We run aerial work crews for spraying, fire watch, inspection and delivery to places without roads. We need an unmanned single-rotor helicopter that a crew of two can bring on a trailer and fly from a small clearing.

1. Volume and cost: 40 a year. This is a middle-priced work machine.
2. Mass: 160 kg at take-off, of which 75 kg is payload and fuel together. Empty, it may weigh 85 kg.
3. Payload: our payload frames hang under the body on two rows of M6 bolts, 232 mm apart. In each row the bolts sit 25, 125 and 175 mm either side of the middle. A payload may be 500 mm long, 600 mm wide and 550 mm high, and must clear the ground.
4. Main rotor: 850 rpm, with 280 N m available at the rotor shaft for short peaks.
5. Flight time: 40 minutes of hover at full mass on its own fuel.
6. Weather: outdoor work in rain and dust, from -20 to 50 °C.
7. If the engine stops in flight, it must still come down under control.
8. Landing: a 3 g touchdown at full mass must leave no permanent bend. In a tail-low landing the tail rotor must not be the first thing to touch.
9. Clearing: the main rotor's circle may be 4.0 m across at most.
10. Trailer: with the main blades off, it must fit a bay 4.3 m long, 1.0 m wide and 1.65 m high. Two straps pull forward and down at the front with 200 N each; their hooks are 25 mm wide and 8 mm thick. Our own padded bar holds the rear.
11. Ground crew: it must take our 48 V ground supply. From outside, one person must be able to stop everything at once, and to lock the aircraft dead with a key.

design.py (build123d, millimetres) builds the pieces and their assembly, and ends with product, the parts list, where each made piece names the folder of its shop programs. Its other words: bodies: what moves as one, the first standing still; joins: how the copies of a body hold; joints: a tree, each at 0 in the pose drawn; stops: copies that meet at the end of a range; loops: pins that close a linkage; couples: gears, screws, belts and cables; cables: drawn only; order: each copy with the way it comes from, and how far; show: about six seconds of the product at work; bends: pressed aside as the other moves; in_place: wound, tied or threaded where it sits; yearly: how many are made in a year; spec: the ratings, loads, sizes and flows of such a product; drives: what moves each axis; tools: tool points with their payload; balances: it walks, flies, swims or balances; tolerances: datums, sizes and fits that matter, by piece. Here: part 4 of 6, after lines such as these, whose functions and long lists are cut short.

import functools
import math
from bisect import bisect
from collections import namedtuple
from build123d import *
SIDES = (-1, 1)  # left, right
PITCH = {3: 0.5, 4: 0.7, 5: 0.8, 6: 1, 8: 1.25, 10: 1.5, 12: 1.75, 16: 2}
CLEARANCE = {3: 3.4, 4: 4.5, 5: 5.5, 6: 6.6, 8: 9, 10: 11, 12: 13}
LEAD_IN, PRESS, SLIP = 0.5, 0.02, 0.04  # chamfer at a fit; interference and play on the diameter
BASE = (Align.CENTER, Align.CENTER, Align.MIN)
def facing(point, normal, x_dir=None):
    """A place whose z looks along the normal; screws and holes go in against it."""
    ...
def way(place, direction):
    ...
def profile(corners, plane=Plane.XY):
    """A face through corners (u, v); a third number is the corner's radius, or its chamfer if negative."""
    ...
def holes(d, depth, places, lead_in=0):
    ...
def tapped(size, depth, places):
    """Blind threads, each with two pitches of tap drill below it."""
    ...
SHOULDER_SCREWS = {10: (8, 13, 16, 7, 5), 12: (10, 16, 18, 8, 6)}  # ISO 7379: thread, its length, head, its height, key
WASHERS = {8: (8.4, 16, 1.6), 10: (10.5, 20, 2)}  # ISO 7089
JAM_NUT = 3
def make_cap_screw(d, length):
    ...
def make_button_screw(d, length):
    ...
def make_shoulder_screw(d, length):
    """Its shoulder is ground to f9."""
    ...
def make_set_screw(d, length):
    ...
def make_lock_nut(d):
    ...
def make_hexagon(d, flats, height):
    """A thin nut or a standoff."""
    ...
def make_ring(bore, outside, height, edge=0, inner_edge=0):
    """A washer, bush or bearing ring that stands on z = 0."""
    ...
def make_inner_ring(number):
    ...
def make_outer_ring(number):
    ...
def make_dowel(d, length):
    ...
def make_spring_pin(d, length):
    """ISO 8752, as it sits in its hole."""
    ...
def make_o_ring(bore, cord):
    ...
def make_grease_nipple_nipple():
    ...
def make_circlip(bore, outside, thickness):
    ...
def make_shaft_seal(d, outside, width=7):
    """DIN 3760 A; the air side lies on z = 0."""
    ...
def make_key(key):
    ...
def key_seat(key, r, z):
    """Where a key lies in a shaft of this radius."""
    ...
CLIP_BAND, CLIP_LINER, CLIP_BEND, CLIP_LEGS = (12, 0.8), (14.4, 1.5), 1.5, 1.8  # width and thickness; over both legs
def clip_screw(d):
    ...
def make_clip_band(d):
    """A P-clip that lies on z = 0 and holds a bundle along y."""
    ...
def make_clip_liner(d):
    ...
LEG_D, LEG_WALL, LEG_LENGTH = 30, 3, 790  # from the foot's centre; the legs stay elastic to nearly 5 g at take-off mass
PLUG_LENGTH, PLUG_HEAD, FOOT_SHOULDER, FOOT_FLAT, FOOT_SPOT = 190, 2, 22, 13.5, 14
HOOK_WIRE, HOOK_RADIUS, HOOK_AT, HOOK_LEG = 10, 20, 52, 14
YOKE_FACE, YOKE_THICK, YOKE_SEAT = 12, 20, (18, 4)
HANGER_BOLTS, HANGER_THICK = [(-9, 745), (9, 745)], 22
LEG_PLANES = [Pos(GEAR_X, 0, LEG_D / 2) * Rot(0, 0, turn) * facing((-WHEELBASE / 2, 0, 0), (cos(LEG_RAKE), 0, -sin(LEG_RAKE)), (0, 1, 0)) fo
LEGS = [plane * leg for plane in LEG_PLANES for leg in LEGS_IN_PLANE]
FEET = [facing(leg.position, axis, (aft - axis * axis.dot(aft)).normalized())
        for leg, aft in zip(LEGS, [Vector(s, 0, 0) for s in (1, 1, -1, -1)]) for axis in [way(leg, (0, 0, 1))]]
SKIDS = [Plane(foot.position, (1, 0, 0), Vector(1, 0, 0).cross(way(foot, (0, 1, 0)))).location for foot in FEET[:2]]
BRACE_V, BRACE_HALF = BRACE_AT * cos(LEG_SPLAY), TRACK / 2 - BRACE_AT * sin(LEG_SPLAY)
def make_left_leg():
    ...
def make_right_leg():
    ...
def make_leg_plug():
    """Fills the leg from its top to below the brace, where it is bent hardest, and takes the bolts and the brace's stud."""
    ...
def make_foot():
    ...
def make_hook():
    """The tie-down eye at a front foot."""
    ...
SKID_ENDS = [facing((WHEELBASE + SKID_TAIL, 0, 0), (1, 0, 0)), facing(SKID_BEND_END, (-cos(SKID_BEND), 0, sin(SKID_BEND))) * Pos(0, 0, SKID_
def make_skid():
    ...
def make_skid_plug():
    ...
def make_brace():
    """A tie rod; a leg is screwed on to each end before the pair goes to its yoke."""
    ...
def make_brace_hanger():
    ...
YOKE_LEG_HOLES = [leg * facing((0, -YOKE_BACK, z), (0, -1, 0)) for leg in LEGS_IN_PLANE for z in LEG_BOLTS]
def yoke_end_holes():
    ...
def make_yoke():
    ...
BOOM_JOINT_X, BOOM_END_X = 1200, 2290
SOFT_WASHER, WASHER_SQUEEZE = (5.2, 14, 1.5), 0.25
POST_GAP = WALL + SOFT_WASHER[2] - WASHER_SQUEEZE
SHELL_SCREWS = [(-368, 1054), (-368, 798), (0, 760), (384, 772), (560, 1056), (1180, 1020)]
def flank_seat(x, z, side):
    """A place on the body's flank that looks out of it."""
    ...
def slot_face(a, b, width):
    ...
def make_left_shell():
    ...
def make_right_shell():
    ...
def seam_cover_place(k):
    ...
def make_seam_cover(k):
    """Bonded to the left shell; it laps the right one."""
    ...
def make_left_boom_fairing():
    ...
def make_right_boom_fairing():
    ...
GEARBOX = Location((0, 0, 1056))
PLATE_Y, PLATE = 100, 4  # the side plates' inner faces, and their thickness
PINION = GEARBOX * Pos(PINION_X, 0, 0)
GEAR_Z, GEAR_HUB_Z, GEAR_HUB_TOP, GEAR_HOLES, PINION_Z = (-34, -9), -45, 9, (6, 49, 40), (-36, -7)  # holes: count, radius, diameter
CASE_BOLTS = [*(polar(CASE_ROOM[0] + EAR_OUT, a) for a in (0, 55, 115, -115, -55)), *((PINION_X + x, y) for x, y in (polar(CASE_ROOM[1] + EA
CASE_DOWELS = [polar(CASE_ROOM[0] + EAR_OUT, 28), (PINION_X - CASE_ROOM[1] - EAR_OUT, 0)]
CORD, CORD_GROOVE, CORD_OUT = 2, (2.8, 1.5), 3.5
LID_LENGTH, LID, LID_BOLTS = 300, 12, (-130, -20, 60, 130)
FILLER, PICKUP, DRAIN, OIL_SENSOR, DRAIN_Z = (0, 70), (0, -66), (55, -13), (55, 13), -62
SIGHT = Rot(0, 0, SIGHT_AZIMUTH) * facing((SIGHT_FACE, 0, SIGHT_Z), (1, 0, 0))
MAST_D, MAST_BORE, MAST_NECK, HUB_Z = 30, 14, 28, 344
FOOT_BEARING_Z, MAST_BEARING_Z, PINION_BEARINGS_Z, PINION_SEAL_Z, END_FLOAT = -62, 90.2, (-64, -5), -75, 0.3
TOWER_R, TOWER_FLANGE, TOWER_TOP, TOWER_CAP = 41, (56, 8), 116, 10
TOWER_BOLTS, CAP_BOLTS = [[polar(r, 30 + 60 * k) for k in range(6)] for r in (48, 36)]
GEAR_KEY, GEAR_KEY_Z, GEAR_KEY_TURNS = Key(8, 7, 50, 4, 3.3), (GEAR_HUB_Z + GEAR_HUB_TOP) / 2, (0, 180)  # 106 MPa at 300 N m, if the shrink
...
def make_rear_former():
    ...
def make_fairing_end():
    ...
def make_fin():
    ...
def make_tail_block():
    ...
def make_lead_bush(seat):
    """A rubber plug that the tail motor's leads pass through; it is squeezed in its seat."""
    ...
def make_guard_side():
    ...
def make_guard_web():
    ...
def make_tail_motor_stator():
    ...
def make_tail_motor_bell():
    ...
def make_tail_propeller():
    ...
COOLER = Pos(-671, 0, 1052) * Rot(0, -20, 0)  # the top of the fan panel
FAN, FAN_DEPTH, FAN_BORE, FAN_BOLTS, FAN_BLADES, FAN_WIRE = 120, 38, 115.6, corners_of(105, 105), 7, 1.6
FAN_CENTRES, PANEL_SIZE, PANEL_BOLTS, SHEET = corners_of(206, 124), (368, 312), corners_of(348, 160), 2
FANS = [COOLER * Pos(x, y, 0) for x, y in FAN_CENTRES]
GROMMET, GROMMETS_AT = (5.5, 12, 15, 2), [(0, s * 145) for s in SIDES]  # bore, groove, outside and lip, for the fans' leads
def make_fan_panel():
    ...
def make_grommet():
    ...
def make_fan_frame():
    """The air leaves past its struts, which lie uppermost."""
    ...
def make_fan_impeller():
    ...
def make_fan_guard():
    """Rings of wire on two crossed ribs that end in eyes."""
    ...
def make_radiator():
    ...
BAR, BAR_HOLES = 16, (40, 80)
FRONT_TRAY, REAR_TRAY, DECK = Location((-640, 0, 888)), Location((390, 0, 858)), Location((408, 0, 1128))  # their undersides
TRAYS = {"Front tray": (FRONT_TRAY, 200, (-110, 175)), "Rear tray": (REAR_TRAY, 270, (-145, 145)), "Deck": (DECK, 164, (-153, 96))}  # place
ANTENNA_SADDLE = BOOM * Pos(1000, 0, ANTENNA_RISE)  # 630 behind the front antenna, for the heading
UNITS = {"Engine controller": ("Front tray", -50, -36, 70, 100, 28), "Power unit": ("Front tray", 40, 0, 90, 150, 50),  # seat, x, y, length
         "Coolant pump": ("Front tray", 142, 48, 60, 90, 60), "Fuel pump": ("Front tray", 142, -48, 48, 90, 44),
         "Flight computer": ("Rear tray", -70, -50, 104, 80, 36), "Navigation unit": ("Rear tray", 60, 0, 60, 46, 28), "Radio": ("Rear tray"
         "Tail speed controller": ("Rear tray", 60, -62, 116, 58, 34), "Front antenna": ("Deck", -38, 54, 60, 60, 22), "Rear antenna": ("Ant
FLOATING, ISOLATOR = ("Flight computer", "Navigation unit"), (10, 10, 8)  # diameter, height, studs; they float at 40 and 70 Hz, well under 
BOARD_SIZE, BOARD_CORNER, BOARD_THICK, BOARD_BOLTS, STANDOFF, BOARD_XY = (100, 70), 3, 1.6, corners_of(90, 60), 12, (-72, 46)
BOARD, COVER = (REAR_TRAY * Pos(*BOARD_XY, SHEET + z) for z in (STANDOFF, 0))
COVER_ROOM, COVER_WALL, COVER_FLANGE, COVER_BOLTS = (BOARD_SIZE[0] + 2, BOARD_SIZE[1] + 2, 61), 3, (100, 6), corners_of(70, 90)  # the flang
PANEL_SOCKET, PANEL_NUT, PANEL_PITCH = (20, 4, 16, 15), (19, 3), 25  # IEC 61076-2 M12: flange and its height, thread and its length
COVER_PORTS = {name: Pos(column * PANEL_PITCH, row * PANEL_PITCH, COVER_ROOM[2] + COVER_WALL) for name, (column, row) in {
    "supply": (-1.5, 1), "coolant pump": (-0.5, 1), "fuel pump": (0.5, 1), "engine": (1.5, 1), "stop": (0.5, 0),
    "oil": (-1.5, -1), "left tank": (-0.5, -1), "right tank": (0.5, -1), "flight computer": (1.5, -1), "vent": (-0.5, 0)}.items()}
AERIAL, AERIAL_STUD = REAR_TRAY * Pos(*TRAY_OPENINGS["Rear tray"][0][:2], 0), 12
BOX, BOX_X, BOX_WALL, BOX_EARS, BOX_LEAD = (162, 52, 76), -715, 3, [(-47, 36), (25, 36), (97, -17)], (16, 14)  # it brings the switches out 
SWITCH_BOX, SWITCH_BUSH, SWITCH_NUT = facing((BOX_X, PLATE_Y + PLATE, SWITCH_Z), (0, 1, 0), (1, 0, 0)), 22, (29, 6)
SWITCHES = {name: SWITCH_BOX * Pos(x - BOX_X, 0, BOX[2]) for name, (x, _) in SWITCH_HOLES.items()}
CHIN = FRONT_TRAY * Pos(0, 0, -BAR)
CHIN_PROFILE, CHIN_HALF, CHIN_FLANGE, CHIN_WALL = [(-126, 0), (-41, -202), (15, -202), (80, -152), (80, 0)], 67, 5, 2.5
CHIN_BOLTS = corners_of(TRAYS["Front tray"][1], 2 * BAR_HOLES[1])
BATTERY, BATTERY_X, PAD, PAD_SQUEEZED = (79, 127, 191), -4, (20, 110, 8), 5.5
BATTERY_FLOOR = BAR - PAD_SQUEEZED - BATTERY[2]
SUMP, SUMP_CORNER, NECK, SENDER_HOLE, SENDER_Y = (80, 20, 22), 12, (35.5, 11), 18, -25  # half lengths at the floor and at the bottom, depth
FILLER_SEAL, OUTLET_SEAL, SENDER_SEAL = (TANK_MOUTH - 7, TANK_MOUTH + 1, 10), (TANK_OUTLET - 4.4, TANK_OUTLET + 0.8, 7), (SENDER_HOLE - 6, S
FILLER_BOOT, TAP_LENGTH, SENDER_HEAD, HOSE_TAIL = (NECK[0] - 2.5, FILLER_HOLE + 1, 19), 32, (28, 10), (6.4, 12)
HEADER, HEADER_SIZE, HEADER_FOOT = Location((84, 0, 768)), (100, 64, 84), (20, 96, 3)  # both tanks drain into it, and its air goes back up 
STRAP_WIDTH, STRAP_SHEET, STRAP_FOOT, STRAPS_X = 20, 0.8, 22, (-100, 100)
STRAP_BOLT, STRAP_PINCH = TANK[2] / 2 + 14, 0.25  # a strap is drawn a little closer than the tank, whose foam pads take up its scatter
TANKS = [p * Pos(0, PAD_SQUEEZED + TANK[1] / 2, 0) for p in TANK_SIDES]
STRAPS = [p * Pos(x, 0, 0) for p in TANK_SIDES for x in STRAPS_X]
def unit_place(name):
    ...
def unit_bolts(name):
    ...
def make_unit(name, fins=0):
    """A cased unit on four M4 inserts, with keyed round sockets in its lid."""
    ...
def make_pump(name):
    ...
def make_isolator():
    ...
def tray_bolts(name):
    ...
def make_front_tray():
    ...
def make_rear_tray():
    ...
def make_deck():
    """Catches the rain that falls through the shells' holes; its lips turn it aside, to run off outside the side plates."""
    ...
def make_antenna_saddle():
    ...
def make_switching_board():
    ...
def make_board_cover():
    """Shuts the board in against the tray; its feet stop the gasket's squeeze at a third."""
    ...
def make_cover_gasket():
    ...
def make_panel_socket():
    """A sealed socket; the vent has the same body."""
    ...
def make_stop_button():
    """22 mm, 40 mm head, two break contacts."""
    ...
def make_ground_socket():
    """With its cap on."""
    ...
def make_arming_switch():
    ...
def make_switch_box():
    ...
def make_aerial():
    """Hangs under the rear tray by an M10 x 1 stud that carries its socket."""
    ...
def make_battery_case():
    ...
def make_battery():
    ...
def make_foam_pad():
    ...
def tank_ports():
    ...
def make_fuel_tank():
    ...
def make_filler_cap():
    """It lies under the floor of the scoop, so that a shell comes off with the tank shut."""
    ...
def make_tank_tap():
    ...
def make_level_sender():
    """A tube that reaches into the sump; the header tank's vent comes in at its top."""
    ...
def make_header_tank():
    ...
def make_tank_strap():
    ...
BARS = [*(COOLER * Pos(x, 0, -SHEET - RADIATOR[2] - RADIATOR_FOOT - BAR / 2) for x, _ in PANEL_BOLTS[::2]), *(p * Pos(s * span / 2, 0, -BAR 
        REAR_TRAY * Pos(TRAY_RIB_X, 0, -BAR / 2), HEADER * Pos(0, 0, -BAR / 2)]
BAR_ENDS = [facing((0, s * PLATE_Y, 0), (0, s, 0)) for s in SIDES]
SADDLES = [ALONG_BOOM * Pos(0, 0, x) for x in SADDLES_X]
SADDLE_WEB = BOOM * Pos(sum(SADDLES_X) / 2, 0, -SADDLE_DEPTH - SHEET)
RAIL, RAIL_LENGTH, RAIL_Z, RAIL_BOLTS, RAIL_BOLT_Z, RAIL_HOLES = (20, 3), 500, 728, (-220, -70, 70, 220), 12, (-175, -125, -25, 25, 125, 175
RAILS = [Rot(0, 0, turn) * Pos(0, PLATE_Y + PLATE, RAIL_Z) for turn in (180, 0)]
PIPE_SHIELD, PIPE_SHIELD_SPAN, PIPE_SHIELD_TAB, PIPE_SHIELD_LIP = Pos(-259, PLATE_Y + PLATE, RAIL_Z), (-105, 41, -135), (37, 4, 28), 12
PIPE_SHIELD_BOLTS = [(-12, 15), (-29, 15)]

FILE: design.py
PIPE_SHIELD_SCREWS = [PIPE_SHIELD * facing((x, SHIELD_SHEET, z), (0, 1, 0)) for x, z in PIPE_SHIELD_BOLTS]
POST_D, POST_PIN, POST_PIN_AT, POST_PIN_OUT = 18, (3, 10), 6, 3.5  # the pin lies in a keyhole of the side plate, and clocks the slanted tip
CLIPS_X, CLIP_SCREW_Z, LANE_D = (-380, -52, 148), 857, (12, 18)  # the looms run along the side plates: 48 V on the left, the rest on the right
LANE_Z = [CLIP_SCREW_Z + clip_screw(d) for d in LANE_D]
CLIPS = [[facing((x, s * (PLATE_Y + PLATE), z), (0, s, 0), (0, 0, -1)) for x in CLIPS_X] for s, z in zip(SIDES, LANE_Z)]
CLIP_SCREWS = [clip * Pos(clip_screw(d), 0, CLIP_LEGS) for d, clips in zip(LANE_D, CLIPS) for clip in clips]
LOOM_SHIELD = [(-366, 812), (-280, 812), (-272, 754), (-172, 754), (-172, 976), (-366, 976)]  # x, z; it shuts the windows through which the looms would face the exhaust
LOOM_BOLTS, LOOM_SPACER = [(-358, 950), (-358, 820), (-186, 968), (-186, 762)], (4.3, 8, 5)
LOOM_SCREWS = [facing((x, s * (PLATE_Y - LOOM_SPACER[2] - SHIELD_SHEET), z), (0, -s, 0)) for s in SIDES for x, z in LOOM_BOLTS]
SHELL_SEATS = [flank_seat(x, z, s) for s in SIDES for x, z in SHELL_SCREWS]
POST_TIPS = [[seat * Pos(0, 0, -POST_GAP) for seat in SHELL_SEATS[k::len(SHELL_SCREWS)]] for k in range(len(SHELL_SCREWS) - 1)]
POSTS = [[facing((tip.position.X, s * (PLATE_Y + PLATE), tip.position.Z), (0, s, 0), Vector(n.X, 0, n.Z).normalized()) for tip, s in zip(tips, SIDES) for n in [way(tip, (0, 0, 1))]] for tips in POST_TIPS]
PLATE_OUTLINE = [(-829, 929, 8), (-772, 862, 12), (-545, 862, 40), (-395, RAIL_Z, 20), (400, RAIL_Z, 20), (546, 836, 20), (592, 950, 20), (592, 1066, 12), (506, 1127.5, 12), (305, 1127.5, 20),
                 (255, 1104, 20), (-110, 1104, 20), (-245, 1030, 20), (-245, 1000, 14), (-345, 1000, 14), (-345, 1078, 10), (-420, 1078, 10)]
PLATE_WINDOWS = [[(-780, 902), (-630, 902), (-630, 978), (-780, 923)], [(-606, 902), (-520, 902), (-430, 1050), (-606, 987)], [(-502, 878), (-402, 786), (-402, 922), (-475, 922)],
                 [(-345, 828), (-208, 962), (-345, 962)], [(-272, 772), (-74, 772), (-74, 878), (-176, 950), (-272, 856)], [(-162, 972), (-74, 910), (-74, 1042), (-162, 1042)],
                 [(-30, 784), (126, 784), (-30, 1008)], [(126, 830), (126, 1042), (-21, 1042)], [(170, 772), (255, 772), (232, 836), (232, 956), (170, 956)],
                 [(256, 884), (500, 884), (214, 1072), (214, 984), (256, 974)], [(536, 892), (548, 1030), (484, 1100), (326, 1100), (266, 1070)],
                 [(322, 772), (360, 772), (400, 800), (450, 800), (490, 828), (300, 828)]]
FRAME_SCREWS = [*(bar * end for bar in BARS for end in BAR_ENDS), *(GEARBOX * p for p in lid_side_holes()), *(s * p for s in SADDLES for p in saddle_end_holes()),
                *(TIE_BAR * p for p in bearer_end_holes())]
BEARER_SCREWS = [b * p for b in BEARERS for p in bearer_end_holes()]
YOKE_SCREWS = [plane * p for plane in LEG_PLANES for p in yoke_end_holes()]
RAIL_SCREWS = [rail * facing((x, -PLATE, RAIL_BOLT_Z), (0, -1, 0)) for rail in RAILS for x in RAIL_BOLTS]
STRAP_SCREWS = [strap * facing((0, -PLATE, s * STRAP_BOLT), (0, -1, 0)) for strap in STRAPS for s in SIDES]
POST_SCREWS = [post * facing((0, 0, -PLATE), (0, 0, -1)) for pair in POSTS for post in pair]
BOX_SCREWS = [SWITCH_BOX * Pos(x, y, BOX_WALL) for x, y in BOX_EARS]


def make_side_plate():
    spots = lambda places: sorted({(round(p.position.X, 4), round(p.position.Z, 4)) for p in places})
    with BuildPart() as plate:
        with BuildSketch():
            add(profile(PLATE_OUTLINE))
            for window in PLATE_WINDOWS:
                add(profile([(x, z, 10) for x, z in window]), mode=Mode.SUBTRACT)
            for size, places in ((6, FRAME_SCREWS + RAIL_SCREWS + POST_SCREWS), (8, YOKE_SCREWS), (5, STRAP_SCREWS + CLIP_SCREWS + BOX_SCREWS + PIPE_SHIELD_SCREWS), (4, LOOM_SCREWS)):
                with Locations(*spots(places)):
                    Circle(CLEARANCE[size] / 2, mode=Mode.SUBTRACT)
            for post, _ in POSTS:
                add(slot_face(*spots([post]), *spots([post * Pos(POST_PIN_AT + 0.5, 0, 0)]), POST_PIN[0] + 0.4), mode=Mode.SUBTRACT)
            for x, z in spots(b * Pos(0, 0, -BEARER[1] / 2) for b in BEARERS):
                add(slot_face((x - BEARER_BOLT - BELT_TAKE_UP, z), (x + BEARER_BOLT + BELT_SLACKEN, z), CLEARANCE[6]), mode=Mode.SUBTRACT)
        extrude(amount=PLATE)
    return plate.part

def make_loom_shield():
    """Bright sheet that stands off the inside of a side plate, with air on both faces."""
    with BuildPart() as shield:
        with BuildSketch():
            add(profile([(x, z, 6) for x, z in LOOM_SHIELD]))
            with Locations(*LOOM_BOLTS):
                Circle(CLEARANCE[4] / 2, mode=Mode.SUBTRACT)
        extrude(amount=SHIELD_SHEET)
    return shield.part


def make_pipe_shield():
    """Hangs from a tab on the right side plate; its outer lip stiffens it."""
    (inner, outer, low), (reach, start, top), lip, t, r = PIPE_SHIELD_SPAN, PIPE_SHIELD_TAB, PIPE_SHIELD_LIP, SHIELD_SHEET, SHIELD_BEND
    with BuildPart() as shield:
        extrude(profile([(0, inner), (0, outer, r + t), (-lip, outer), (-lip, outer - t), (-t, outer - t, r), (-t, inner)], Plane.XY.offset(low)), top - low)
        with Locations((0, r + t, -start)):
            Box(lip, 400, 400, align=(Align.CENTER, Align.MAX, Align.MIN), mode=Mode.SUBTRACT)  # room for the side plate
        extrude(profile([(-reach, 0), (0, 0, r + t), (0, lip), (-t, lip), (-t, t, r), (-reach, t)], Plane.XY.offset(start)), top - start)
        holes(CLEARANCE[5], t, [facing((x, t, z), (0, 1, 0)) for x, z in PIPE_SHIELD_BOLTS])
    return shield.part


def bar_holes():
    return [Location((0, s * y, BAR / 2)) for y in BAR_HOLES for s in SIDES]


def make_cross_bar():
    with BuildPart() as bar:
        Box(BAR, 2 * PLATE_Y, BAR)
        holes(5, BAR, bar_holes())
        tapped(6, 13.5, BAR_ENDS)
    return bar.part


def rail_holes():
    return [facing((x, RAIL[1], RAIL_BOLT_Z), (0, 1, 0)) for x in RAIL_BOLTS] + [Location((x, RAIL_BOLT_Z, RAIL[1])) for x in RAIL_HOLES]


def make_payload_rail():
    size, wall = RAIL
    with BuildPart() as rail:
        extrude(profile([(0, 0), (size, 0), (size, wall), (wall, wall), (wall, size), (0, size)], Plane.YZ), RAIL_LENGTH / 2, both=True)
        holes(CLEARANCE[6], wall, rail_holes())
    return rail.part


def post_tip(k):
    return POSTS[k][0].inverse() * POST_TIPS[k][0]


POST_PIN_HOLE, POST_PIN_DEPTH = facing((POST_PIN_AT, 0, 0), (0, 0, -1)), POST_PIN[1] - POST_PIN_OUT


def make_shell_post(k):
    """Its tip is cut to the slope of the flank."""
    with BuildPart() as post:
        Cylinder(POST_D / 2, post_tip(k).position.Z + POST_D, align=BASE)
        split(bisect_by=Plane(post_tip(k)), keep=Keep.BOTTOM)
        tapped(5, 13, [post_tip(k)])
        tapped(6, 14, [facing((0, 0, 0), (0, 0, -1))])
        holes(POST_PIN[0], POST_PIN_DEPTH, [POST_PIN_HOLE])
    return post.part


# ---------------------------------------------------------------- where the copies stand
def out(places, distance):
    return [p * Pos(0, 0, distance) for p in places]


def behind_each(places, depth):
    """Where a nut stands, on the far side of the work."""
    return [p * Pos(0, 0, -depth) * Rot(180, 0, 0) for p in places]


def on(place, spots, z=0):
    return [place * Pos(x, y, z) for x, y in spots]


FLIP = Rot(180, 0, 0)
PLATES = [Pos(0, y, 0) * Plane.XZ.location for y in (-PLATE_Y, PLATE_Y + PLATE)]
PLATE_SCREWS = out(FRAME_SCREWS + BEARER_SCREWS, PLATE)
POST_PINS = [post * POST_PIN_HOLE * Pos(0, 0, POST_PIN_OUT) for pair in POSTS for post in pair]
TIE_NUTS, TIE_SCREWS = out(TIE_EYES, -TIE_OUT), out([TIE_POST * TIE_BALL_HOLE, TIE_BAR], TIE_BALL[1])
TIE_BLOCK_SCREWS, SENSORS = [TIE_POST * p for p in TIE_BLOCK_HOLES], [ENGINE * p for p in SENSOR_SEATS]
LOOM_SHIELDS = [Pos(0, s * (PLATE_Y - LOOM_SPACER[2] - SHIELD_SHEET / 2) + SHIELD_SHEET / 2, 0) * Plane.XZ.location for s in SIDES]
LEG_SCREWS = [plane * p for plane in LEG_PLANES for p in YOKE_LEG_HOLES]
BRACES = [plane * Pos(0, BRACE_V, 0) for plane in LEG_PLANES]
LEG_PLUGS = [leg * Pos(0, 0, LEG_LENGTH) * Rot(0, 0, 180 * (n % 2)) for n, leg in enumerate(LEGS)]
FOOT_SCREWS = [foot * facing((0, s * FOOT_FLAT, 0), (0, s, 0)) for foot in FEET for s in [1 if way(foot, (0, 1, 0)).Z > 0 else -1]]
HANGER_SCREWS = [plane * facing((u, v, YOKE_FACE - HANGER_THICK), (0, 0, -1)) for plane in LEG_PLANES for u, v in HANGER_BOLTS]
SKID_PLUGS = [skid * end for skid in SKIDS for end in SKID_ENDS]
CASE_SCREWS, TOWER_SCREWS = on(GEARBOX, CASE_BOLTS, LID - 5.5), on(GEARBOX, TOWER_BOLTS, LID + TOWER_FLANGE[1])
CAP_SCREWS = [GEARBOX * Pos(x, y, CAP_TOP + POST_BASE * (x > 1)) for x, y in CAP_BOLTS]
SHAFT_ENDS = [PINION * Pos(0, 0, FREEWHEEL_Z) * FLIP, ENGINE * Pos(0, 0, CLUTCH_Z[0]) * FLIP]
GEAR_KEYS = [SHAFT * Rot(0, 0, turn) * key_seat(GEAR_KEY, MAST_D / 2, GEAR_KEY_Z) for turn in GEAR_KEY_TURNS]
FLANGE_SCREWS = behind_each(on(PINION, FLANGE_BOLTS, FLANGE_Z), FLANGE_SHEET)
ENGINE_MOUNTS = on(ENGINE, ENGINE_EARS, BEARER_TOP)
SILENCER_SCREWS = [ENGINE * p for p in out(EXHAUST_BOLTS, SILENCER_FLANGE + SHIELD_SHEET)]
SHIELDS = [ENGINE * Rot(0, 0, turn) * Pos(0, EXHAUST_Y, -CRANKCASE[1] - SILENCER_FLANGE) for turn in (180, 0)]
THROTTLE = ENGINE * INTAKE
THROTTLE_SCREWS, BUTTERFLY = on(THROTTLE, [(s * THROTTLE_BOLT, 0) for s in SIDES], 6), THROTTLE * Pos(0, 0, BUTTERFLY_AT) * Rot(0, 8, 0)
BALL_SCREWS = [ball * facing((0, -BALL_WIDTH / 2, 0), (0, -1, 0)) for ball in BALLS]
SCISSOR_PINS = [p * pin_hole(0, 0, -SCISSOR_PIN[1] / 2) for p in SCISSORS + KNEES]
COLLAR = SCISSOR_PIVOTS[0] * Pos(-DRIVE_PIVOT_R, 0, 0)
SPINDLES = [HUB * arm * SPAN for arm in HUB_ARMS]
TEETER_BUSHES = [HUB * facing((0, s * SLOT_HALF, 0), (0, -s, 0)) for s in SIDES]
TEETER_HEAD = SHAFT * pin_hole(0, HUB_Z, TEETER_BOLT[1] / 2)
TEETER_WASHER, = behind_each([TEETER_HEAD], TEETER_BOLT[1])
GRIP_AXES = [g * SPAN for g in GRIPS]
HORN_SCREWS = [g * p for g in GRIPS for p in out(horn_holes(), HORN_THICK)]
BLADES = [g * Pos(BLADE_ROOT, 0, 0) for g in GRIPS]
BLADE_SKINS = [b * p for b in BLADES for p in (Location(), Pos(BLADE_LENGTH, 0, 0) * Rot(0, 180, 0))]
ROOT_CUFFS = [b * Pos(CUFF[0] / 2, 0, 0) * Rot(0, turn, 0) * Pos(0, y, skin_inside(y)) * Rot(-SKIN_SLOPE, 0, 0) * Pos(0, 0, SKIN_SHEET + BOND)
              for b in BLADES for turn in (0, 180) for y in [CUFF[1] + CUFF[2] / 2]]
DOUBLERS = [b * Rot(turn, 0, 0) * Pos(0, 0, BLADE_THICK / 2) for b in BLADES for turn in (0, 180)]
ROOT_GRIP = BLADE_THICK + 2 * DOUBLER_THICK[1]
ROOT_SCREWS = [g * Pos(x, 0, ROOT_GRIP / 2) for g in GRIPS for x in ROOT_BOLTS]
DRAG_SCREWS, BLADE_SCREWS = ([g * Pos(x, 0, FORK_HALF) for g in GRIPS] for x, _ in BLADE_BOLTS)
DRAG_WASHERS, BLADE_WASHERS = (behind_each(screws, 2 * FORK_HALF) for screws in (DRAG_SCREWS, BLADE_SCREWS))
CLAMP_SCREWS = [s * p for s in SADDLES for p in clamp_holes(CLAMP_GAP + CLAMP_EAR)]
WEB_SCREWS = [s * p for s in SADDLES for p in out(web_holes(), SHEET)]
REDUCER_SCREW, BLOCK_SCREW = BOOM * Pos(REDUCER_BOLT, 0, BOOM_TUBE[0] / 2), TAIL * Pos(BLOCK_BOLT, 0, BLOCK / 2)
MOTOR_SCREWS = behind_each(on(TAIL_MOTOR, MOTOR_BOLTS), BLOCK + 2 * GUARD_SHEET)
PROP_SCREWS = on(PROPELLER, PROP_BOLTS, MOTOR[2] + PROP_HUB[1])
FAN_SCREWS = [p for fan in FANS for p in on(fan, FAN_BOLTS, FAN_DEPTH + FAN_WIRE)]
FAN_NUTS = behind_each(FAN_SCREWS, FAN_DEPTH + FAN_WIRE + SHEET)
TRAY_SCREWS = [*(p for name, (place, *_) in TRAYS.items() for p in on(place, tray_bolts(name), SHEET)), *on(HEADER, [(0, s * BAR_HOLES[0]) for s in SIDES], HEADER_FOOT[2])]
SCREWED = [name for name in UNITS if name not in FLOATING]
ISOLATORS = [p for name in FLOATING for p in on(unit_place(name), unit_bolts(name), -ISOLATOR[1])]
UNIT_SCREWS = [p for name in SCREWED for p in behind_each(on(unit_place(name), unit_bolts(name)), SHEET)]
BOARD_SCREWS = behind_each(on(BOARD, BOARD_BOLTS), STANDOFF + SHEET) + on(BOARD, BOARD_BOLTS, BOARD_THICK)
COVER_SCREWS, COVER_FITTINGS = on(COVER, COVER_BOLTS, COVER_FLANGE[1]), [COVER * p for p in COVER_PORTS.values()]
CHIN_SCREWS = behind_each(on(CHIN, CHIN_BOLTS), CHIN_FLANGE)
PADS = [*(s * Rot(-90, 0, 0) for s in STRAPS), *(FRONT_TRAY * Pos(BATTERY_X + x, 0, 0) * FLIP for x in (-4, 22))]
TANK_PORTS = [[tank * place for tank in TANKS] for _, place in tank_ports()]
SHELL_FIXINGS = SHELL_SEATS + NOSE_SEATS
SOFT_WASHERS = out(SHELL_FIXINGS, -POST_GAP) + out(SHELL_FIXINGS, -WASHER_SQUEEZE)
INSERTS = [*(BOOM * Pos(BOOM_JOINT_X + 1, 0, 0) * p for p in FORMER_SEATS), *(NOSE_TIE * p for p in TIE_SEATS)]
RIGHT_HAND, LEFT_HAND = (0, 1, 2, 3, 4, 10, 11), (5, 6, 7, 8, 9)  # among the rod ends

if __name__ == "__main__":
    side_plate, cross_bar, bearer, saddle, yoke, rail = make_side_plate(), make_cross_bar(), make_engine_bearer(), make_boom_saddle(), make_yoke(), make_payload_rail()
    left_leg, right_leg, leg_plug, foot, hook, skid, skid_plug = make_left_leg(), make_right_leg(), make_leg_plug(), make_foot(), make_hook(), make_skid(), make_skid_plug()
    brace, hanger, posts, clamp = make_brace(), make_brace_hanger(), [make_shell_post(k) for k in range(len(POSTS))], make_boom_clamp()
    servo, servo_arm, rod, eye, ball, seat = make_servo(), make_servo_arm(), make_control_rod(), make_rod_end(), make_rod_end_ball(), make_ball_seat()
    link, knuckle, spindle, thrust_collar, grip, horn = make_scissor_link(), make_scissor_knuckle(), make_spindle(), make_thrust_collar(), make_grip(), make_pitch_horn()
    spar, core, skin, tip, doubler, guard_side = make_blade_spar(), make_blade_core(), make_blade_skin(), make_blade_tip(), make_doubler(), make_guard_side()
    fan_frame, impeller, fan_guard, antenna = make_fan_frame(), make_fan_impeller(), make_fan_guard(), make_unit("Front antenna")
    pad, tank, filler_cap, tap, sender, strap = make_foam_pad(), make_fuel_tank(), make_filler_cap(), make_tank_tap(), make_level_sender(), make_tank_strap()
    gear_key, freewheel, mount, bush, grease_cap, filler, cuff = make_key(GEAR_KEY), make_freewheel(), make_engine_mount(), make_teeter_bush(), make_grease_cap(), make_root_filler(), make_root_cuff()
    guide, spacer, isolator, insert, damper = make_lead_guide(), make_lead_spacer(), make_isolator(), make_insert(), make_teeter_damper()
    tie_eye, tie_ball, temperature_sensor, loom_shield, panel_socket = make_tie_eye(), make_tie_ball(), make_temperature_sensor(), make_loom_shield(), make_panel_socket()
    assembly = Compound(children=[
        *[p * side_plate for p in PLATES],  # Side plate
        *[p * cross_bar for p in BARS],  # Cross bar
        *[p * bearer for p in [*BEARERS, TIE_BAR]],  # Engine bearer
        *[p * saddle for p in SADDLES],  # Boom saddle
        SADDLE_WEB * make_saddle_web(),  # Saddle web-1
        *[p * make_button_screw(6, 12) for p in WEB_SCREWS],  # Web screw, thread lock
        *[p * make_button_screw(6, 16) for p in PLATE_SCREWS],  # Frame screw, thread lock
        *[p * rail for p in RAILS],  # Payload rail
        *[p * make_button_screw(6, 16) for p in RAIL_SCREWS],  # Rail screw
        *[p * make_lock_nut(6) for p in behind_each(RAIL_SCREWS, PLATE + RAIL[1])],  # Rail nut
        *[p * posts[0] for p in POSTS[0]],  # Upper front post
        *[p * posts[1] for p in POSTS[1]],  # Lower front post
        *[p * posts[2] for p in POSTS[2]],  # Middle post
        *[p * posts[3] for p in POSTS[3]],  # Lower rear post
        *[p * posts[4] for p in POSTS[4]],  # Upper rear post
        *[p * make_button_screw(6, 16) for p in POST_SCREWS],  # Post screw, thread lock
        *[p * make_spring_pin(*POST_PIN) for p in POST_PINS],  # Post pin
        *[p * make_clip_band(LANE_D[0]) for p in CLIPS[0]],  # Small clip band
        *[p * make_clip_liner(LANE_D[0]) for p in CLIPS[0]],  # Small clip liner
        *[p * make_clip_band(LANE_D[1]) for p in CLIPS[1]],  # Large clip band
        *[p * make_clip_liner(LANE_D[1]) for p in CLIPS[1]],  # Large clip liner
        *[p * make_button_screw(5, 16) for p in CLIP_SCREWS],  # Clip screw
        *[p * make_lock_nut(5) for p in behind_each(CLIP_SCREWS, CLIP_LEGS + PLATE)],  # Clip nut
        *[p * loom_shield for p in LOOM_SHIELDS],  # Loom shield
        *[p * make_ring(*LOOM_SPACER) for p in behind_each(LOOM_SCREWS, SHIELD_SHEET)],  # Shield spacer
        *[p * make_button_screw(4, 16) for p in LOOM_SCREWS],  # Shield screw
        *[p * make_lock_nut(4) for p in behind_each(LOOM_SCREWS, SHIELD_SHEET + LOOM_SPACER[2] + PLATE)],  # Shield nut
        PIPE_SHIELD * make_pipe_shield(),  # Pipe shield-1
        *[p * make_button_screw(5, 12) for p in PIPE_SHIELD_SCREWS],  # Pipe shield screw
        *[p * make_lock_nut(5) for p in behind_each(PIPE_SHIELD_SCREWS, SHIELD_SHEET + PLATE)],  # Pipe shield nut
        *[p * yoke for p in LEG_PLANES],  # Leg yoke
        *[p * make_button_screw(8, 20) for p in out(YOKE_SCREWS, PLATE)],  # Yoke screw, thread lock
        *[p * left_leg for p in LEGS[::2]],  # Left leg
        *[p * right_leg for p in LEGS[1::2]],  # Right leg
        *[p * leg_plug for p in LEG_PLUGS],  # Leg plug
        *[p * make_button_screw(8, 40) for p in LEG_SCREWS],  # Leg screw, thread lock
        *[p * foot for p in FEET],  # Foot
        *[p * Pos(-LEG_D / 2, 0, HOOK_AT) * hook for p in FEET[:2]],  # Tie-down eye
        *[p * skid for p in SKIDS],  # Skid
        *[p * skid_plug for p in SKID_PLUGS],  # Skid plug
        *[p * make_button_screw(5, 35) for p in FOOT_SCREWS],  # Foot screw
        *[p * make_lock_nut(5) for p in behind_each(FOOT_SCREWS, 2 * FOOT_FLAT)],  # Foot nut
        *[p * Rot(0, 90, 0) * brace for p in BRACES],  # Leg brace
        *[p * hanger for p in BRACES],  # Brace hanger
        *[p * make_cap_screw(5, 35) for p in HANGER_SCREWS],  # Hanger screw, thread lock
        GEARBOX * make_gear_case(),  # Gear case-1
        *[p * make_dowel(6, 20) for p in on(GEARBOX, CASE_DOWELS, -10)],  # Case dowel
        GEARBOX * Pos(0, 0, -CORD_GROOVE[1]) * make_case_ring(),  # Case O-ring-1
        GEARBOX * make_gearbox_lid(),  # Gearbox lid-1
        *[p * make_cap_screw(5, 16) for p in CASE_SCREWS],  # Case screw, thread lock
        GEARBOX * Pos(*DRAIN, DRAIN_Z) * FLIP * make_screw_plug(),  # Drain plug-1
        GEARBOX * Pos(*OIL_SENSOR, DRAIN_Z) * FLIP * temperature_sensor,  # Oil sensor-1
        GEARBOX * SIGHT * make_sight_glass(),  # Sight glass-1
        GEARBOX * Pos(*FILLER, LID) * make_breather(),  # Breather-1
        GEARBOX * Pos(*PICKUP, LID) * make_speed_pickup(),  # Rotor speed sensor-1
        GEARBOX * make_mast_tower(),  # Mast tower-1
        *[p * make_cap_screw(6, 20) for p in TOWER_SCREWS],  # Tower screw, thread lock
        GEARBOX * make_bearing_cap(),  # Bearing cap-1
        *[p * make_cap_screw(5, 25) for p in CAP_SCREWS],  # Cap screw, thread lock
        GEARBOX * Pos(0, 0, CAP_TOP) * FLIP * make_shaft_seal(MAST_D, 47),  # Mast seal-1
        SHAFT * make_mast(),  # Mast-1
        *[p * gear_key for p in GEAR_KEYS],  # Gear key
        SHAFT * make_main_gear(),  # Main gear-1
        SHAFT * Pos(0, 0, GEAR_HUB_Z - 1.5) * make_circlip(28.6, 35.6, 1.5),  # Gear circlip-1
        SHAFT * Pos(0, 0, FOOT_BEARING_Z) * make_inner_ring("6005"),  # Lower mast bearing inner ring-1
        GEARBOX * Pos(0, 0, FOOT_BEARING_Z) * make_outer_ring("6005"),  # Lower mast bearing outer ring-1
        SHAFT * Pos(0, 0, MAST_BEARING_Z) * make_inner_ring("3206"),  # Upper mast bearing inner ring-1
        GEARBOX * Pos(0, 0, MAST_BEARING_Z) * make_outer_ring("3206"),  # Upper mast bearing outer ring-1
        PINION * Rot(0, 0, PINION_PHASE) * make_pinion_shaft(),  # Pinion shaft-1
        PINION * Pos(0, 0, PINION_BEARINGS_Z[0]) * make_inner_ring("6205"),  # Lower pinion bearing inner ring-1
        PINION * Pos(0, 0, PINION_BEARINGS_Z[0]) * make_outer_ring("6205"),  # Lower pinion bearing outer ring-1
        PINION * Pos(0, 0, PINION_BEARINGS_Z[1]) * make_inner_ring("6004"),  # Upper pinion bearing inner ring-1
        PINION * Pos(0, 0, PINION_BEARINGS_Z[1]) * make_outer_ring("6004"),  # Upper pinion bearing outer ring-1
        PINION * Pos(0, 0, FREEWHEEL_TOP) * make_ring(*SEAL_SLEEVE, 0.5, 0.5),  # Seal sleeve-1
        PINION * Pos(0, 0, PINION_SEAL_Z) * make_shaft_seal(SEAL_SLEEVE[1], 40),  # Pinion seal-1
        PINION * make_large_pulley(),  # Large pulley-1
        PINION * Pos(0, 0, FLANGE_Z - FLANGE_SHEET) * make_pulley_flange(),  # Pulley flange-1
        *[p * make_button_screw(4, 10) for p in FLANGE_SCREWS],  # Flange screw, thread lock
        *[PINION * Pos(0, 0, FREEWHEEL_Z + k * FREEWHEEL[2]) * freewheel for k in range(2)],  # Freewheel
        PINION * Rot(0, 0, PINION_PHASE) * key_seat(STUB_KEY, FREEWHEEL[0] / 2, FREEWHEEL_MIDDLE) * make_key(STUB_KEY),  # Freewheel key-1
        PINION * key_seat(PULLEY_KEY, FREEWHEEL[1] / 2, FREEWHEEL_MIDDLE) * make_key(PULLEY_KEY),  # Pulley key-1

        *[p * make_ring(8.4, 32, 3) for p in SHAFT_ENDS],  # Shaft end washer
        *[p * make_button_screw(8, 20) for p in out(SHAFT_ENDS, 3)],  # Shaft end screw, thread lock
        PINION * Pos(0, 0, BELT_Z) * make_belt(),  # Belt-1
        ENGINE * make_engine(),  # Engine-1
        ENGINE * make_crankshaft(),  # Crankshaft-1
        ENGINE * key_seat(CLUTCH_KEY, CLUTCH_SEAT_R, sum(CLUTCH_Z) / 2) * make_key(CLUTCH_KEY),  # Clutch key-1
        ENGINE * make_clutch_hub(),  # Clutch hub-1
        ENGINE * make_clutch_drum(),  # Clutch drum-1
        *[p * mount for p in ENGINE_MOUNTS],  # Engine mount
        *[p * make_ring(8.4, 28, 3) for p in out(ENGINE_MOUNTS, MOUNT_BUSH[2])],  # Mount washer
        *[p * make_cap_screw(8, 45) for p in out(ENGINE_MOUNTS, MOUNT_BUSH[2] + 3)],  # Mount screw, thread lock
        *[p * temperature_sensor for p in SENSORS],  # Engine temperature sensor
        TIE_POST * make_tie_block(),  # Tie block-1
        *[p * make_cap_screw(8, 50) for p in TIE_BLOCK_SCREWS],  # Tie block screw, thread lock
        TIE_NUTS[0] * make_tie_rod(),  # Tie rod-1
        TIE_EYES[0] * tie_eye,  # Tie rod end-1
        TIE_EYES[0] * tie_ball,  # Tie rod end ball-1
        TIE_NUTS[0] * make_hexagon(8, *TIE_NUT),  # Tie jam nut-1
        TIE_EYES[1] * tie_eye,  # Left-hand tie rod end-1
        TIE_EYES[1] * tie_ball,  # Left-hand tie rod end ball-1
        TIE_NUTS[1] * make_hexagon(8, *TIE_NUT),  # Left-hand tie jam nut-1
        *[p * make_cap_screw(8, 25) for p in TIE_SCREWS],  # Tie screw, thread lock
        ENGINE * make_silencer(),  # Silencer-1
        *[p * make_heat_shield() for p in SHIELDS],  # Heat shield
        *[p * make_cap_screw(6, 20) for p in SILENCER_SCREWS + THROTTLE_SCREWS],  # Engine screw, thread lock
        THROTTLE * make_throttle_body(),  # Throttle body-1
        BUTTERFLY * make_butterfly(),  # Throttle butterfly-1
        THROTTLE * Pos(0, 0, THROTTLE_LENGTH) * make_air_filter(),  # Air filter-1
        *[p * servo for p in SERVOS],  # Swashplate servo
        *[p * servo_arm for p in SERVO_ARMS],  # Servo arm
        *[p * make_cap_screw(4, 12) for p in SERVO_SCREWS],  # Servo screw, thread lock
        SPINNING * make_swash_ball(),  # Swashplate ball-1
        *[SPINNING * p * seat for p in (FLIP, Location())],  # Ball seat
        SPINNING * make_turning_ring(),  # Turning ring-1
        SPINNING * Pos(0, 0, SEAT_HEIGHT) * make_circlip(46, 55, 2),  # Seat circlip-1
        SPINNING * Pos(0, 0, RING_BEARING_Z) * make_inner_ring("61812"),  # Swashplate bearing inner ring-1
        SWASH * Pos(0, 0, RING_BEARING_Z) * make_outer_ring("61812"),  # Swashplate bearing outer ring-1
        SPINNING * Pos(0, 0, RING_BEARING_Z - 1.5) * make_circlip(58.2, 62.8, 1.5),  # Inner circlip-1
        SWASH * Pos(0, 0, RING_BEARING_Z - 2) * make_circlip(74.6, 80.2, 2),  # Outer circlip-1
        SWASH * make_fixed_ring(),  # Fixed ring-1
        *[p * rod for p in JAM_NUTS[:5]],  # Control rod
        *[EYES[n] * eye for n in RIGHT_HAND],  # Rod end
        *[BALLS[n] * ball for n in RIGHT_HAND],  # Rod end ball
        *[JAM_NUTS[n] * make_hexagon(6, 10, JAM_NUT) for n in RIGHT_HAND],  # Jam nut
        *[EYES[n] * eye for n in LEFT_HAND],  # Left-hand rod end
        *[BALLS[n] * ball for n in LEFT_HAND],  # Left-hand rod end ball
        *[JAM_NUTS[n] * make_hexagon(6, 10, JAM_NUT) for n in LEFT_HAND],  # Left-hand jam nut
        *[p * make_button_screw(6, 25) for p in BALL_SCREWS],  # Ball screw, thread lock
        *[p * link for p in SCISSORS],  # Scissor link
        *[p * knuckle for p in JAM_NUTS[10:]],  # Scissor knuckle
        *[p * make_dowel(*SCISSOR_PIN) for p in SCISSOR_PINS],  # Scissor pin
        COLLAR * make_drive_collar(),  # Drive collar-1
        COLLAR * pin_hole(COLLAR_SCREW_X, 0, COLLAR_EARS) * make_cap_screw(5, 20),  # Collar screw, thread lock-1
        GEARBOX * Pos(0, 0, CAP_TOP) * make_stay_post(),  # Stay post-1
        SHAFT * Pos(0, 0, MAST_SHOULDER) * make_damper_seat(),  # Damper seat-1
        *[SHAFT * Pos(0, 0, z) * damper for z in (MAST_SHOULDER + DAMPER_SEAT, MAST_TOP - DAMPER[1])],  # Teeter damper
        SHAFT * Pos(0, 0, MAST_TOP) * make_head_cap(),  # Head cap-1
        SHAFT * Pos(0, 0, HUB_Z + (TEETER_BOLT[0] - SLIP) / 2 + LOCK_SCREW[1]) * make_set_screw(*LOCK_SCREW),  # Teeter set screw, thread lock-1
        TEETER_HEAD * make_shoulder_screw(*TEETER_BOLT),  # Teeter bolt-1
        TEETER_WASHER * make_ring(*WASHERS[10]),  # Teeter washer-1
        TEETER_WASHER * Pos(0, 0, WASHERS[10][2]) * make_lock_nut(10),  # Teeter nut-1
        HUB * make_hub(),  # Hub-1
        *[p * bush for p in TEETER_BUSHES],  # Teeter bush
        *[p * spindle for p in SPINDLES],  # Spindle
        *[p * make_ring(35.2, 48, GRIP_WASHER) for p in out(SPINDLES, HUB_HALF[0])],  # Grip washer
        *[p * grip for p in GRIPS],  # Blade grip
        *[p * make_needle_cup(*INNER_NEEDLES) for p in out(GRIP_AXES, NEEDLES_AT[0])],  # Inner needle bearing cup
        *[p * make_needle_cage(*INNER_NEEDLES) for p in out(GRIP_AXES, NEEDLES_AT[0])],  # Inner needle bearing needles
        *[p * make_needle_cup(*OUTER_NEEDLES) for p in out(GRIP_AXES, NEEDLES_AT[1])],  # Outer needle bearing cup
        *[p * make_needle_cage(*OUTER_NEEDLES) for p in out(GRIP_AXES, NEEDLES_AT[1])],  # Outer needle bearing needles
        *[p * make_shaft_seal(*GRIP_SEAL) for p in out(GRIP_AXES, GRIP_ROOT)],  # Grip seal
        *[p * make_ring(THRUST_BEARING[0] + 1, THRUST_BEARING[1], THRUST_BEARING[2] - THRUST_WASHER) for p in out(GRIP_AXES, THRUST_AT)],  # Thrust bearing rollers
        *[p * make_ring(*THRUST_BEARING[:2], THRUST_WASHER, 0, 0.6) for p in out(SPINDLES, THRUST_FACE - THRUST_WASHER)],  # Thrust bearing shaft washer
        *[p * thrust_collar for p in SPINDLES],  # Thrust collar
        *[p * make_cap_screw(*SPINDLE_SCREW) for p in out(SPINDLES, SPINDLE_SCREW_AT)],  # Spindle screw, thread lock
        *[p * grease_cap for p in GRIP_AXES],  # Grease cap
        *[p * make_o_ring(*CAP_RING) for p in out(GRIP_AXES, CAP_RING_AT)],  # Cap O-ring
        *[p * NIPPLE * make_grease_nipple_nipple() for p in GRIPS],  # Grease nipple
        *[p * horn for p in GRIPS],  # Pitch horn
        *[p * make_cap_screw(6, 20) for p in HORN_SCREWS],  # Horn screw, thread lock
        *[p * spar for p in BLADES],  # Blade spar
        *[p * filler for p in BLADES],  # Root filler
        *[p * BALANCE * Pos(0, 0, -1) * make_set_screw(*BALANCE_SCREW) for p in BLADES],  # Balance screw, thread lock
        *[p * Pos(ROOT_FILLER + BOND, 0, 0) * core for p in BLADES],  # Blade core
        *[p * skin for p in BLADE_SKINS],  # Blade skin
        *[p * cuff for p in ROOT_CUFFS],  # Root cuff
        *[p * Pos(ROTOR_D / 2 - TIP_CAP, 0, 0) * tip for p in GRIPS],  # Blade tip
        *[p * doubler for p in DOUBLERS],  # Root doubler
        *[p * make_cap_screw(5, 35) for p in ROOT_SCREWS],  # Doubler screw
        *[p * make_lock_nut(5) for p in behind_each(ROOT_SCREWS, ROOT_GRIP)],  # Doubler nut
        *[p * make_shoulder_screw(BLADE_BOLTS[0][1], BLADE_SHANK) for p in DRAG_SCREWS],  # Drag bolt
        *[p * make_ring(*WASHERS[8]) for p in DRAG_WASHERS],  # Drag bolt washer
        *[p * make_lock_nut(8) for p in out(DRAG_WASHERS, WASHERS[8][2])],  # Drag bolt nut
        *[p * make_shoulder_screw(BLADE_BOLTS[1][1], BLADE_SHANK) for p in BLADE_SCREWS],  # Root bolt
        *[p * make_ring(*WASHERS[10]) for p in BLADE_WASHERS],  # Root bolt washer
        *[p * make_lock_nut(10) for p in out(BLADE_WASHERS, WASHERS[10][2])],  # Root bolt nut
        ALONG_BOOM * Pos(0, 0, BOOM_TUBE[2]) * make_boom_tube(),  # Boom tube-1
        ALONG_BOOM * Pos(0, 0, BOOM_TUBE[2]) * FLIP * make_lead_bush(BOOM_TUBE[0] - 2 * BOOM_TUBE[1]),  # Boom grommet-1
        *[p * clamp for p in SADDLES],  # Boom clamp
        *[p * make_cap_screw(6, 45) for p in CLAMP_SCREWS],  # Clamp screw, thread lock
        SADDLES[0] * BOOM_PIN * make_cap_screw(6, 16),  # Boom pin screw, thread lock-1
        *[ALONG_BOOM * Pos(0, 0, x) * spacer for x in SPACERS_X],  # Lead spacer
        *[ALONG_BOOM * Pos(0, 0, x) * guide for x, _ in TAIL_TUBE_BOLTS],  # Lead guide
        ALONG_BOOM * Pos(0, 0, BOOM_TUBE[3]) * make_reducer(),  # Reducer sleeve-1
        ALONG_BOOM * Pos(0, 0, TAIL_TUBE[2]) * make_tail_tube(),  # Tail tube-1
        REDUCER_SCREW * make_cap_screw(6, 90),  # Sleeve screw-1
        BLOCK_SCREW * make_cap_screw(6, 70),  # Block screw-1
        *[p * make_lock_nut(6) for p in behind_each([REDUCER_SCREW], BOOM_TUBE[0]) + behind_each([BLOCK_SCREW], BLOCK)],  # Boom nut
        BOOM * Pos(BOOM_JOINT_X + 1, 0, 0) * make_joint_former(),  # Joint former-1
        *[p * insert for p in INSERTS],  # Threaded insert
        BOOM * Pos(FORMERS_X[0], 0, 0) * make_middle_former(),  # Middle former-1
        BOOM * Pos(FORMERS_X[1], 0, 0) * make_rear_former(),  # Rear former-1
        BOOM * Pos(BOOM_END_X + GLUE_LINE, 0, 0) * make_fairing_end(),  # Fairing end-1
        Location() * make_left_boom_fairing(),  # Left boom fairing-1
        Location() * make_right_boom_fairing(),  # Right boom fairing-1
        Location() * make_fin(),  # Fin-1
        TAIL * make_tail_block(),  # Tail block-1
        TAIL * LEAD_EXIT * make_lead_bush(LEAD_WAY),  # Tail grommet-1
        *[GUARD * Plane.XZ.offset(y).location * guard_side for y in (BLOCK / 2, -BLOCK / 2 - GUARD_SHEET)],  # Guard side
        GUARD * Plane.YZ.offset(-GUARD_SHEET).location * make_guard_web(),  # Guard web-1
        TAIL_MOTOR * make_tail_motor_stator(),  # Tail motor stator-1
        PROPELLER * make_tail_motor_bell(),  # Tail motor bell-1
        *[p * make_cap_screw(5, 70) for p in MOTOR_SCREWS],  # Motor screw, thread lock
        PROPELLER * Pos(0, 0, MOTOR[2]) * make_tail_propeller(),  # Tail propeller-1
        *[p * make_cap_screw(4, 22) for p in PROP_SCREWS],  # Propeller screw, thread lock
        COOLER * make_radiator(),  # Radiator-1
        COOLER * make_fan_panel(),  # Fan panel-1
        *[p * make_grommet() for p in on(COOLER, GROMMETS_AT)],  # Grommet
        *[p * make_cap_screw(5, 75) for p in on(COOLER, PANEL_BOLTS)],  # Panel screw, thread lock
        *[p * fan_frame for p in FANS],  # Fan frame
        *[p * impeller for p in FANS],  # Fan impeller
        *[p * fan_guard for p in out(FANS, FAN_DEPTH)],  # Fan guard
        *[p * make_cap_screw(4, 50) for p in FAN_SCREWS],  # Fan screw
        *[p * make_lock_nut(4) for p in FAN_NUTS],  # Fan nut
        FRONT_TRAY * make_front_tray(),  # Front tray-1
        REAR_TRAY * make_rear_tray(),  # Rear tray-1
        DECK * make_deck(),  # Deck-1
        *[p * make_button_screw(5, 12) for p in TRAY_SCREWS],  # Tray screw, thread lock
        unit_place("Engine controller") * make_unit("Engine controller"),  # Engine controller-1
        unit_place("Power unit") * make_unit("Power unit", 14),  # Power unit-1
        unit_place("Coolant pump") * make_pump("Coolant pump"),  # Coolant pump-1
        unit_place("Fuel pump") * make_pump("Fuel pump"),  # Fuel pump-1
        unit_place("Flight computer") * make_unit("Flight computer"),  # Flight computer-1
        unit_place("Navigation unit") * make_unit("Navigation unit"),  # Navigation unit-1
        unit_place("Radio") * make_unit("Radio", 6),  # Radio-1
        unit_place("Tail speed controller") * make_unit("Tail speed controller", 6),  # Tail speed controller-1
        *[p * isolator for p in ISOLATORS],  # Isolator
        *[p * make_lock_nut(4) for p in behind_each(ISOLATORS, SHEET)],  # Isolator nut
        ANTENNA_SADDLE * make_antenna_saddle(),  # Antenna saddle-1
        *[unit_place(name) * antenna for name in ("Front antenna", "Rear antenna")],  # Satellite antenna
        AERIAL * make_aerial(),  # Radio aerial-1
        AERIAL * Pos(0, 0, SHEET) * make_hexagon(10, 14, 4),  # Aerial nut-1
        *[p * make_button_screw(4, 10) for p in UNIT_SCREWS],  # Unit screw, thread lock
        BOARD * make_switching_board(),  # Switching board-1
        *[p * make_hexagon(3, 5.5, STANDOFF) for p in on(BOARD, BOARD_BOLTS, -STANDOFF)],  # Standoff
        *[p * make_cap_screw(3, 6) for p in BOARD_SCREWS],  # Board screw, thread lock
        COVER * make_cover_gasket(),  # Cover gasket-1
        COVER * make_board_cover(),  # Board cover-1
        *[p * panel_socket for p in COVER_FITTINGS[:-1]],  # Cover socket
        *[p * make_hexagon(PANEL_SOCKET[2], *PANEL_NUT) for p in behind_each(COVER_FITTINGS[:-1], COVER_WALL)],  # Cover socket nut
        COVER_FITTINGS[-1] * panel_socket,  # Cover vent-1
        COVER_FITTINGS[-1] * Pos(0, 0, -COVER_WALL) * FLIP * make_hexagon(PANEL_SOCKET[2], *PANEL_NUT),  # Cover vent nut-1
        *[p * make_button_screw(4, 16) for p in COVER_SCREWS],  # Cover screw
        *[p * make_lock_nut(4) for p in behind_each(COVER_SCREWS, COVER_FLANGE[1] + SHEET)],  # Cover nut
        SWITCH_BOX * make_switch_box(),  # Switch box-1
        *[p * make_button_screw(5, 16) for p in BOX_SCREWS],  # Box screw
        *[p * make_lock_nut(5) for p in behind_each(BOX_SCREWS, BOX_WALL + PLATE)],  # Box nut
        SWITCHES["stop"] * make_stop_button(),  # Emergency stop button-1
        SWITCHES["stop"] * Pos(0, 0, -BOX_WALL) * FLIP * make_ring(SWITCH_BUSH, *SWITCH_NUT),  # Stop button nut-1
        SWITCHES["ground supply"] * make_ground_socket(),  # Ground supply socket-1
        SWITCHES["ground supply"] * Pos(0, 0, -BOX_WALL) * FLIP * make_ring(SWITCH_BUSH, *SWITCH_NUT),  # Ground supply nut-1
        SWITCHES["arming"] * make_arming_switch(),  # Arming switch-1
        SWITCHES["arming"] * make_ring(SWITCH_BUSH, *SWITCH_NUT),  # Arming switch nut-1
        CHIN * make_battery_case(),  # Battery case-1
        CHIN * Pos(BATTERY_X, 0, BATTERY_FLOOR) * make_battery(),  # Battery-1
        *[p * make_button_screw(5, 20) for p in CHIN_SCREWS],  # Battery case screw, thread lock
        *[p * pad for p in PADS],  # Foam pad
        *[p * tank for p in TANKS],  # Fuel tank
        *[p * filler_cap for p in TANK_PORTS[0]],  # Filler cap
        *[p * Pos(0, 0, -FILLER_SEAL[2]) * make_ring(*FILLER_SEAL, 0.8) for p in TANK_PORTS[0]],  # Filler seal
        *[p * Pos(0, 0, 1 - NECK[1]) * make_ring(*FILLER_BOOT, 0.8, 0.8) for p in TANK_PORTS[0]],  # Filler boot
        *[p * tap for p in TANK_PORTS[1]],  # Tank tap
        *[p * Pos(0, 0, -OUTLET_SEAL[2]) * make_ring(*OUTLET_SEAL, 0.6) for p in TANK_PORTS[1]],  # Tap seal
        *[p * sender for p in TANK_PORTS[2]],  # Level sender
        *[p * Pos(0, 0, -SENDER_SEAL[2]) * make_ring(*SENDER_SEAL, 0.6) for p in TANK_PORTS[2]],  # Sender seal
        HEADER * make_header_tank(),  # Header tank-1
        *[p * strap for p in STRAPS],  # Tank strap
        *[p * make_button_screw(5, 12) for p in STRAP_SCREWS],  # Strap screw
        *[p * make_lock_nut(5) for p in behind_each(STRAP_SCREWS, PLATE + STRAP_SHEET)],  # Strap nut
        Location() * make_left_shell(),  # Left shell-1
        Location() * make_right_shell(),  # Right shell-1
        seam_cover_place(0) * make_seam_cover(0),  # Deck seam cover-1
        seam_cover_place(1) * make_seam_cover(1),  # Ridge seam cover-1
        NOSE_TIE * make_nose_tie(),  # Nose tie-1
        *[p * make_ring(*SOFT_WASHER) for p in SOFT_WASHERS],  # Shell washer
        *[p * make_button_screw(5, 16) for p in out(SHELL_FIXINGS, SOFT_WASHER[2] - WASHER_SQUEEZE)],  # Shell screw, nylon patch
    ])


# ---------------------------------------------------------------- the product
def of(name, *numbers):
    return [f"{name}-{n}" for n in numbers]


def run(name, first, last):
    return of(name, *range(first, last + 1))


def xyz(v):
    return [round(c, 4) + 0.0 for c in (v.position if isinstance(v, Location) else Vector(v))]


def made(name, material, finish, **more):
    return {name: {"folder": name.lower().replace(" ", "_").replace("-", "_"), "material": material, "finish": finish, **more}}


def standard(size, *names, finish="blackened steel"):
    return {name: {"bought": size, "finish": finish} for name in names}


def bought(name, what, material, finish, grams, threads=(), **more):
    return {name: {"bought": what, "material": material, "finish": finish, "grams": grams, **({"threads": list(threads)} if threads else {}), **more}}


def thread(d, place, length, male=False, pitch=None, **more):
    return {"male": male, "d": d, "pitch": pitch or PITCH[d], "from": xyz(place), "to": xyz(place * Pos(0, 0, -length)), **more}


def both_hands(length, d, depth):
    right, left = turnbuckle_ends(length)
    return [thread(d, right, depth), thread(d, left, depth, hand="left")]


def shoulder_screw(name, d, length, grams):
    size, threaded, *_ = SHOULDER_SCREWS[d]
    return bought(name, f"shoulder screw {d} x {length}, M{size}, ISO 7379, 12.9, zinc flake", "alloy steel 12.9", FLAKE, grams, [thread(size, Pos(0, 0, -length), threaded, True)])
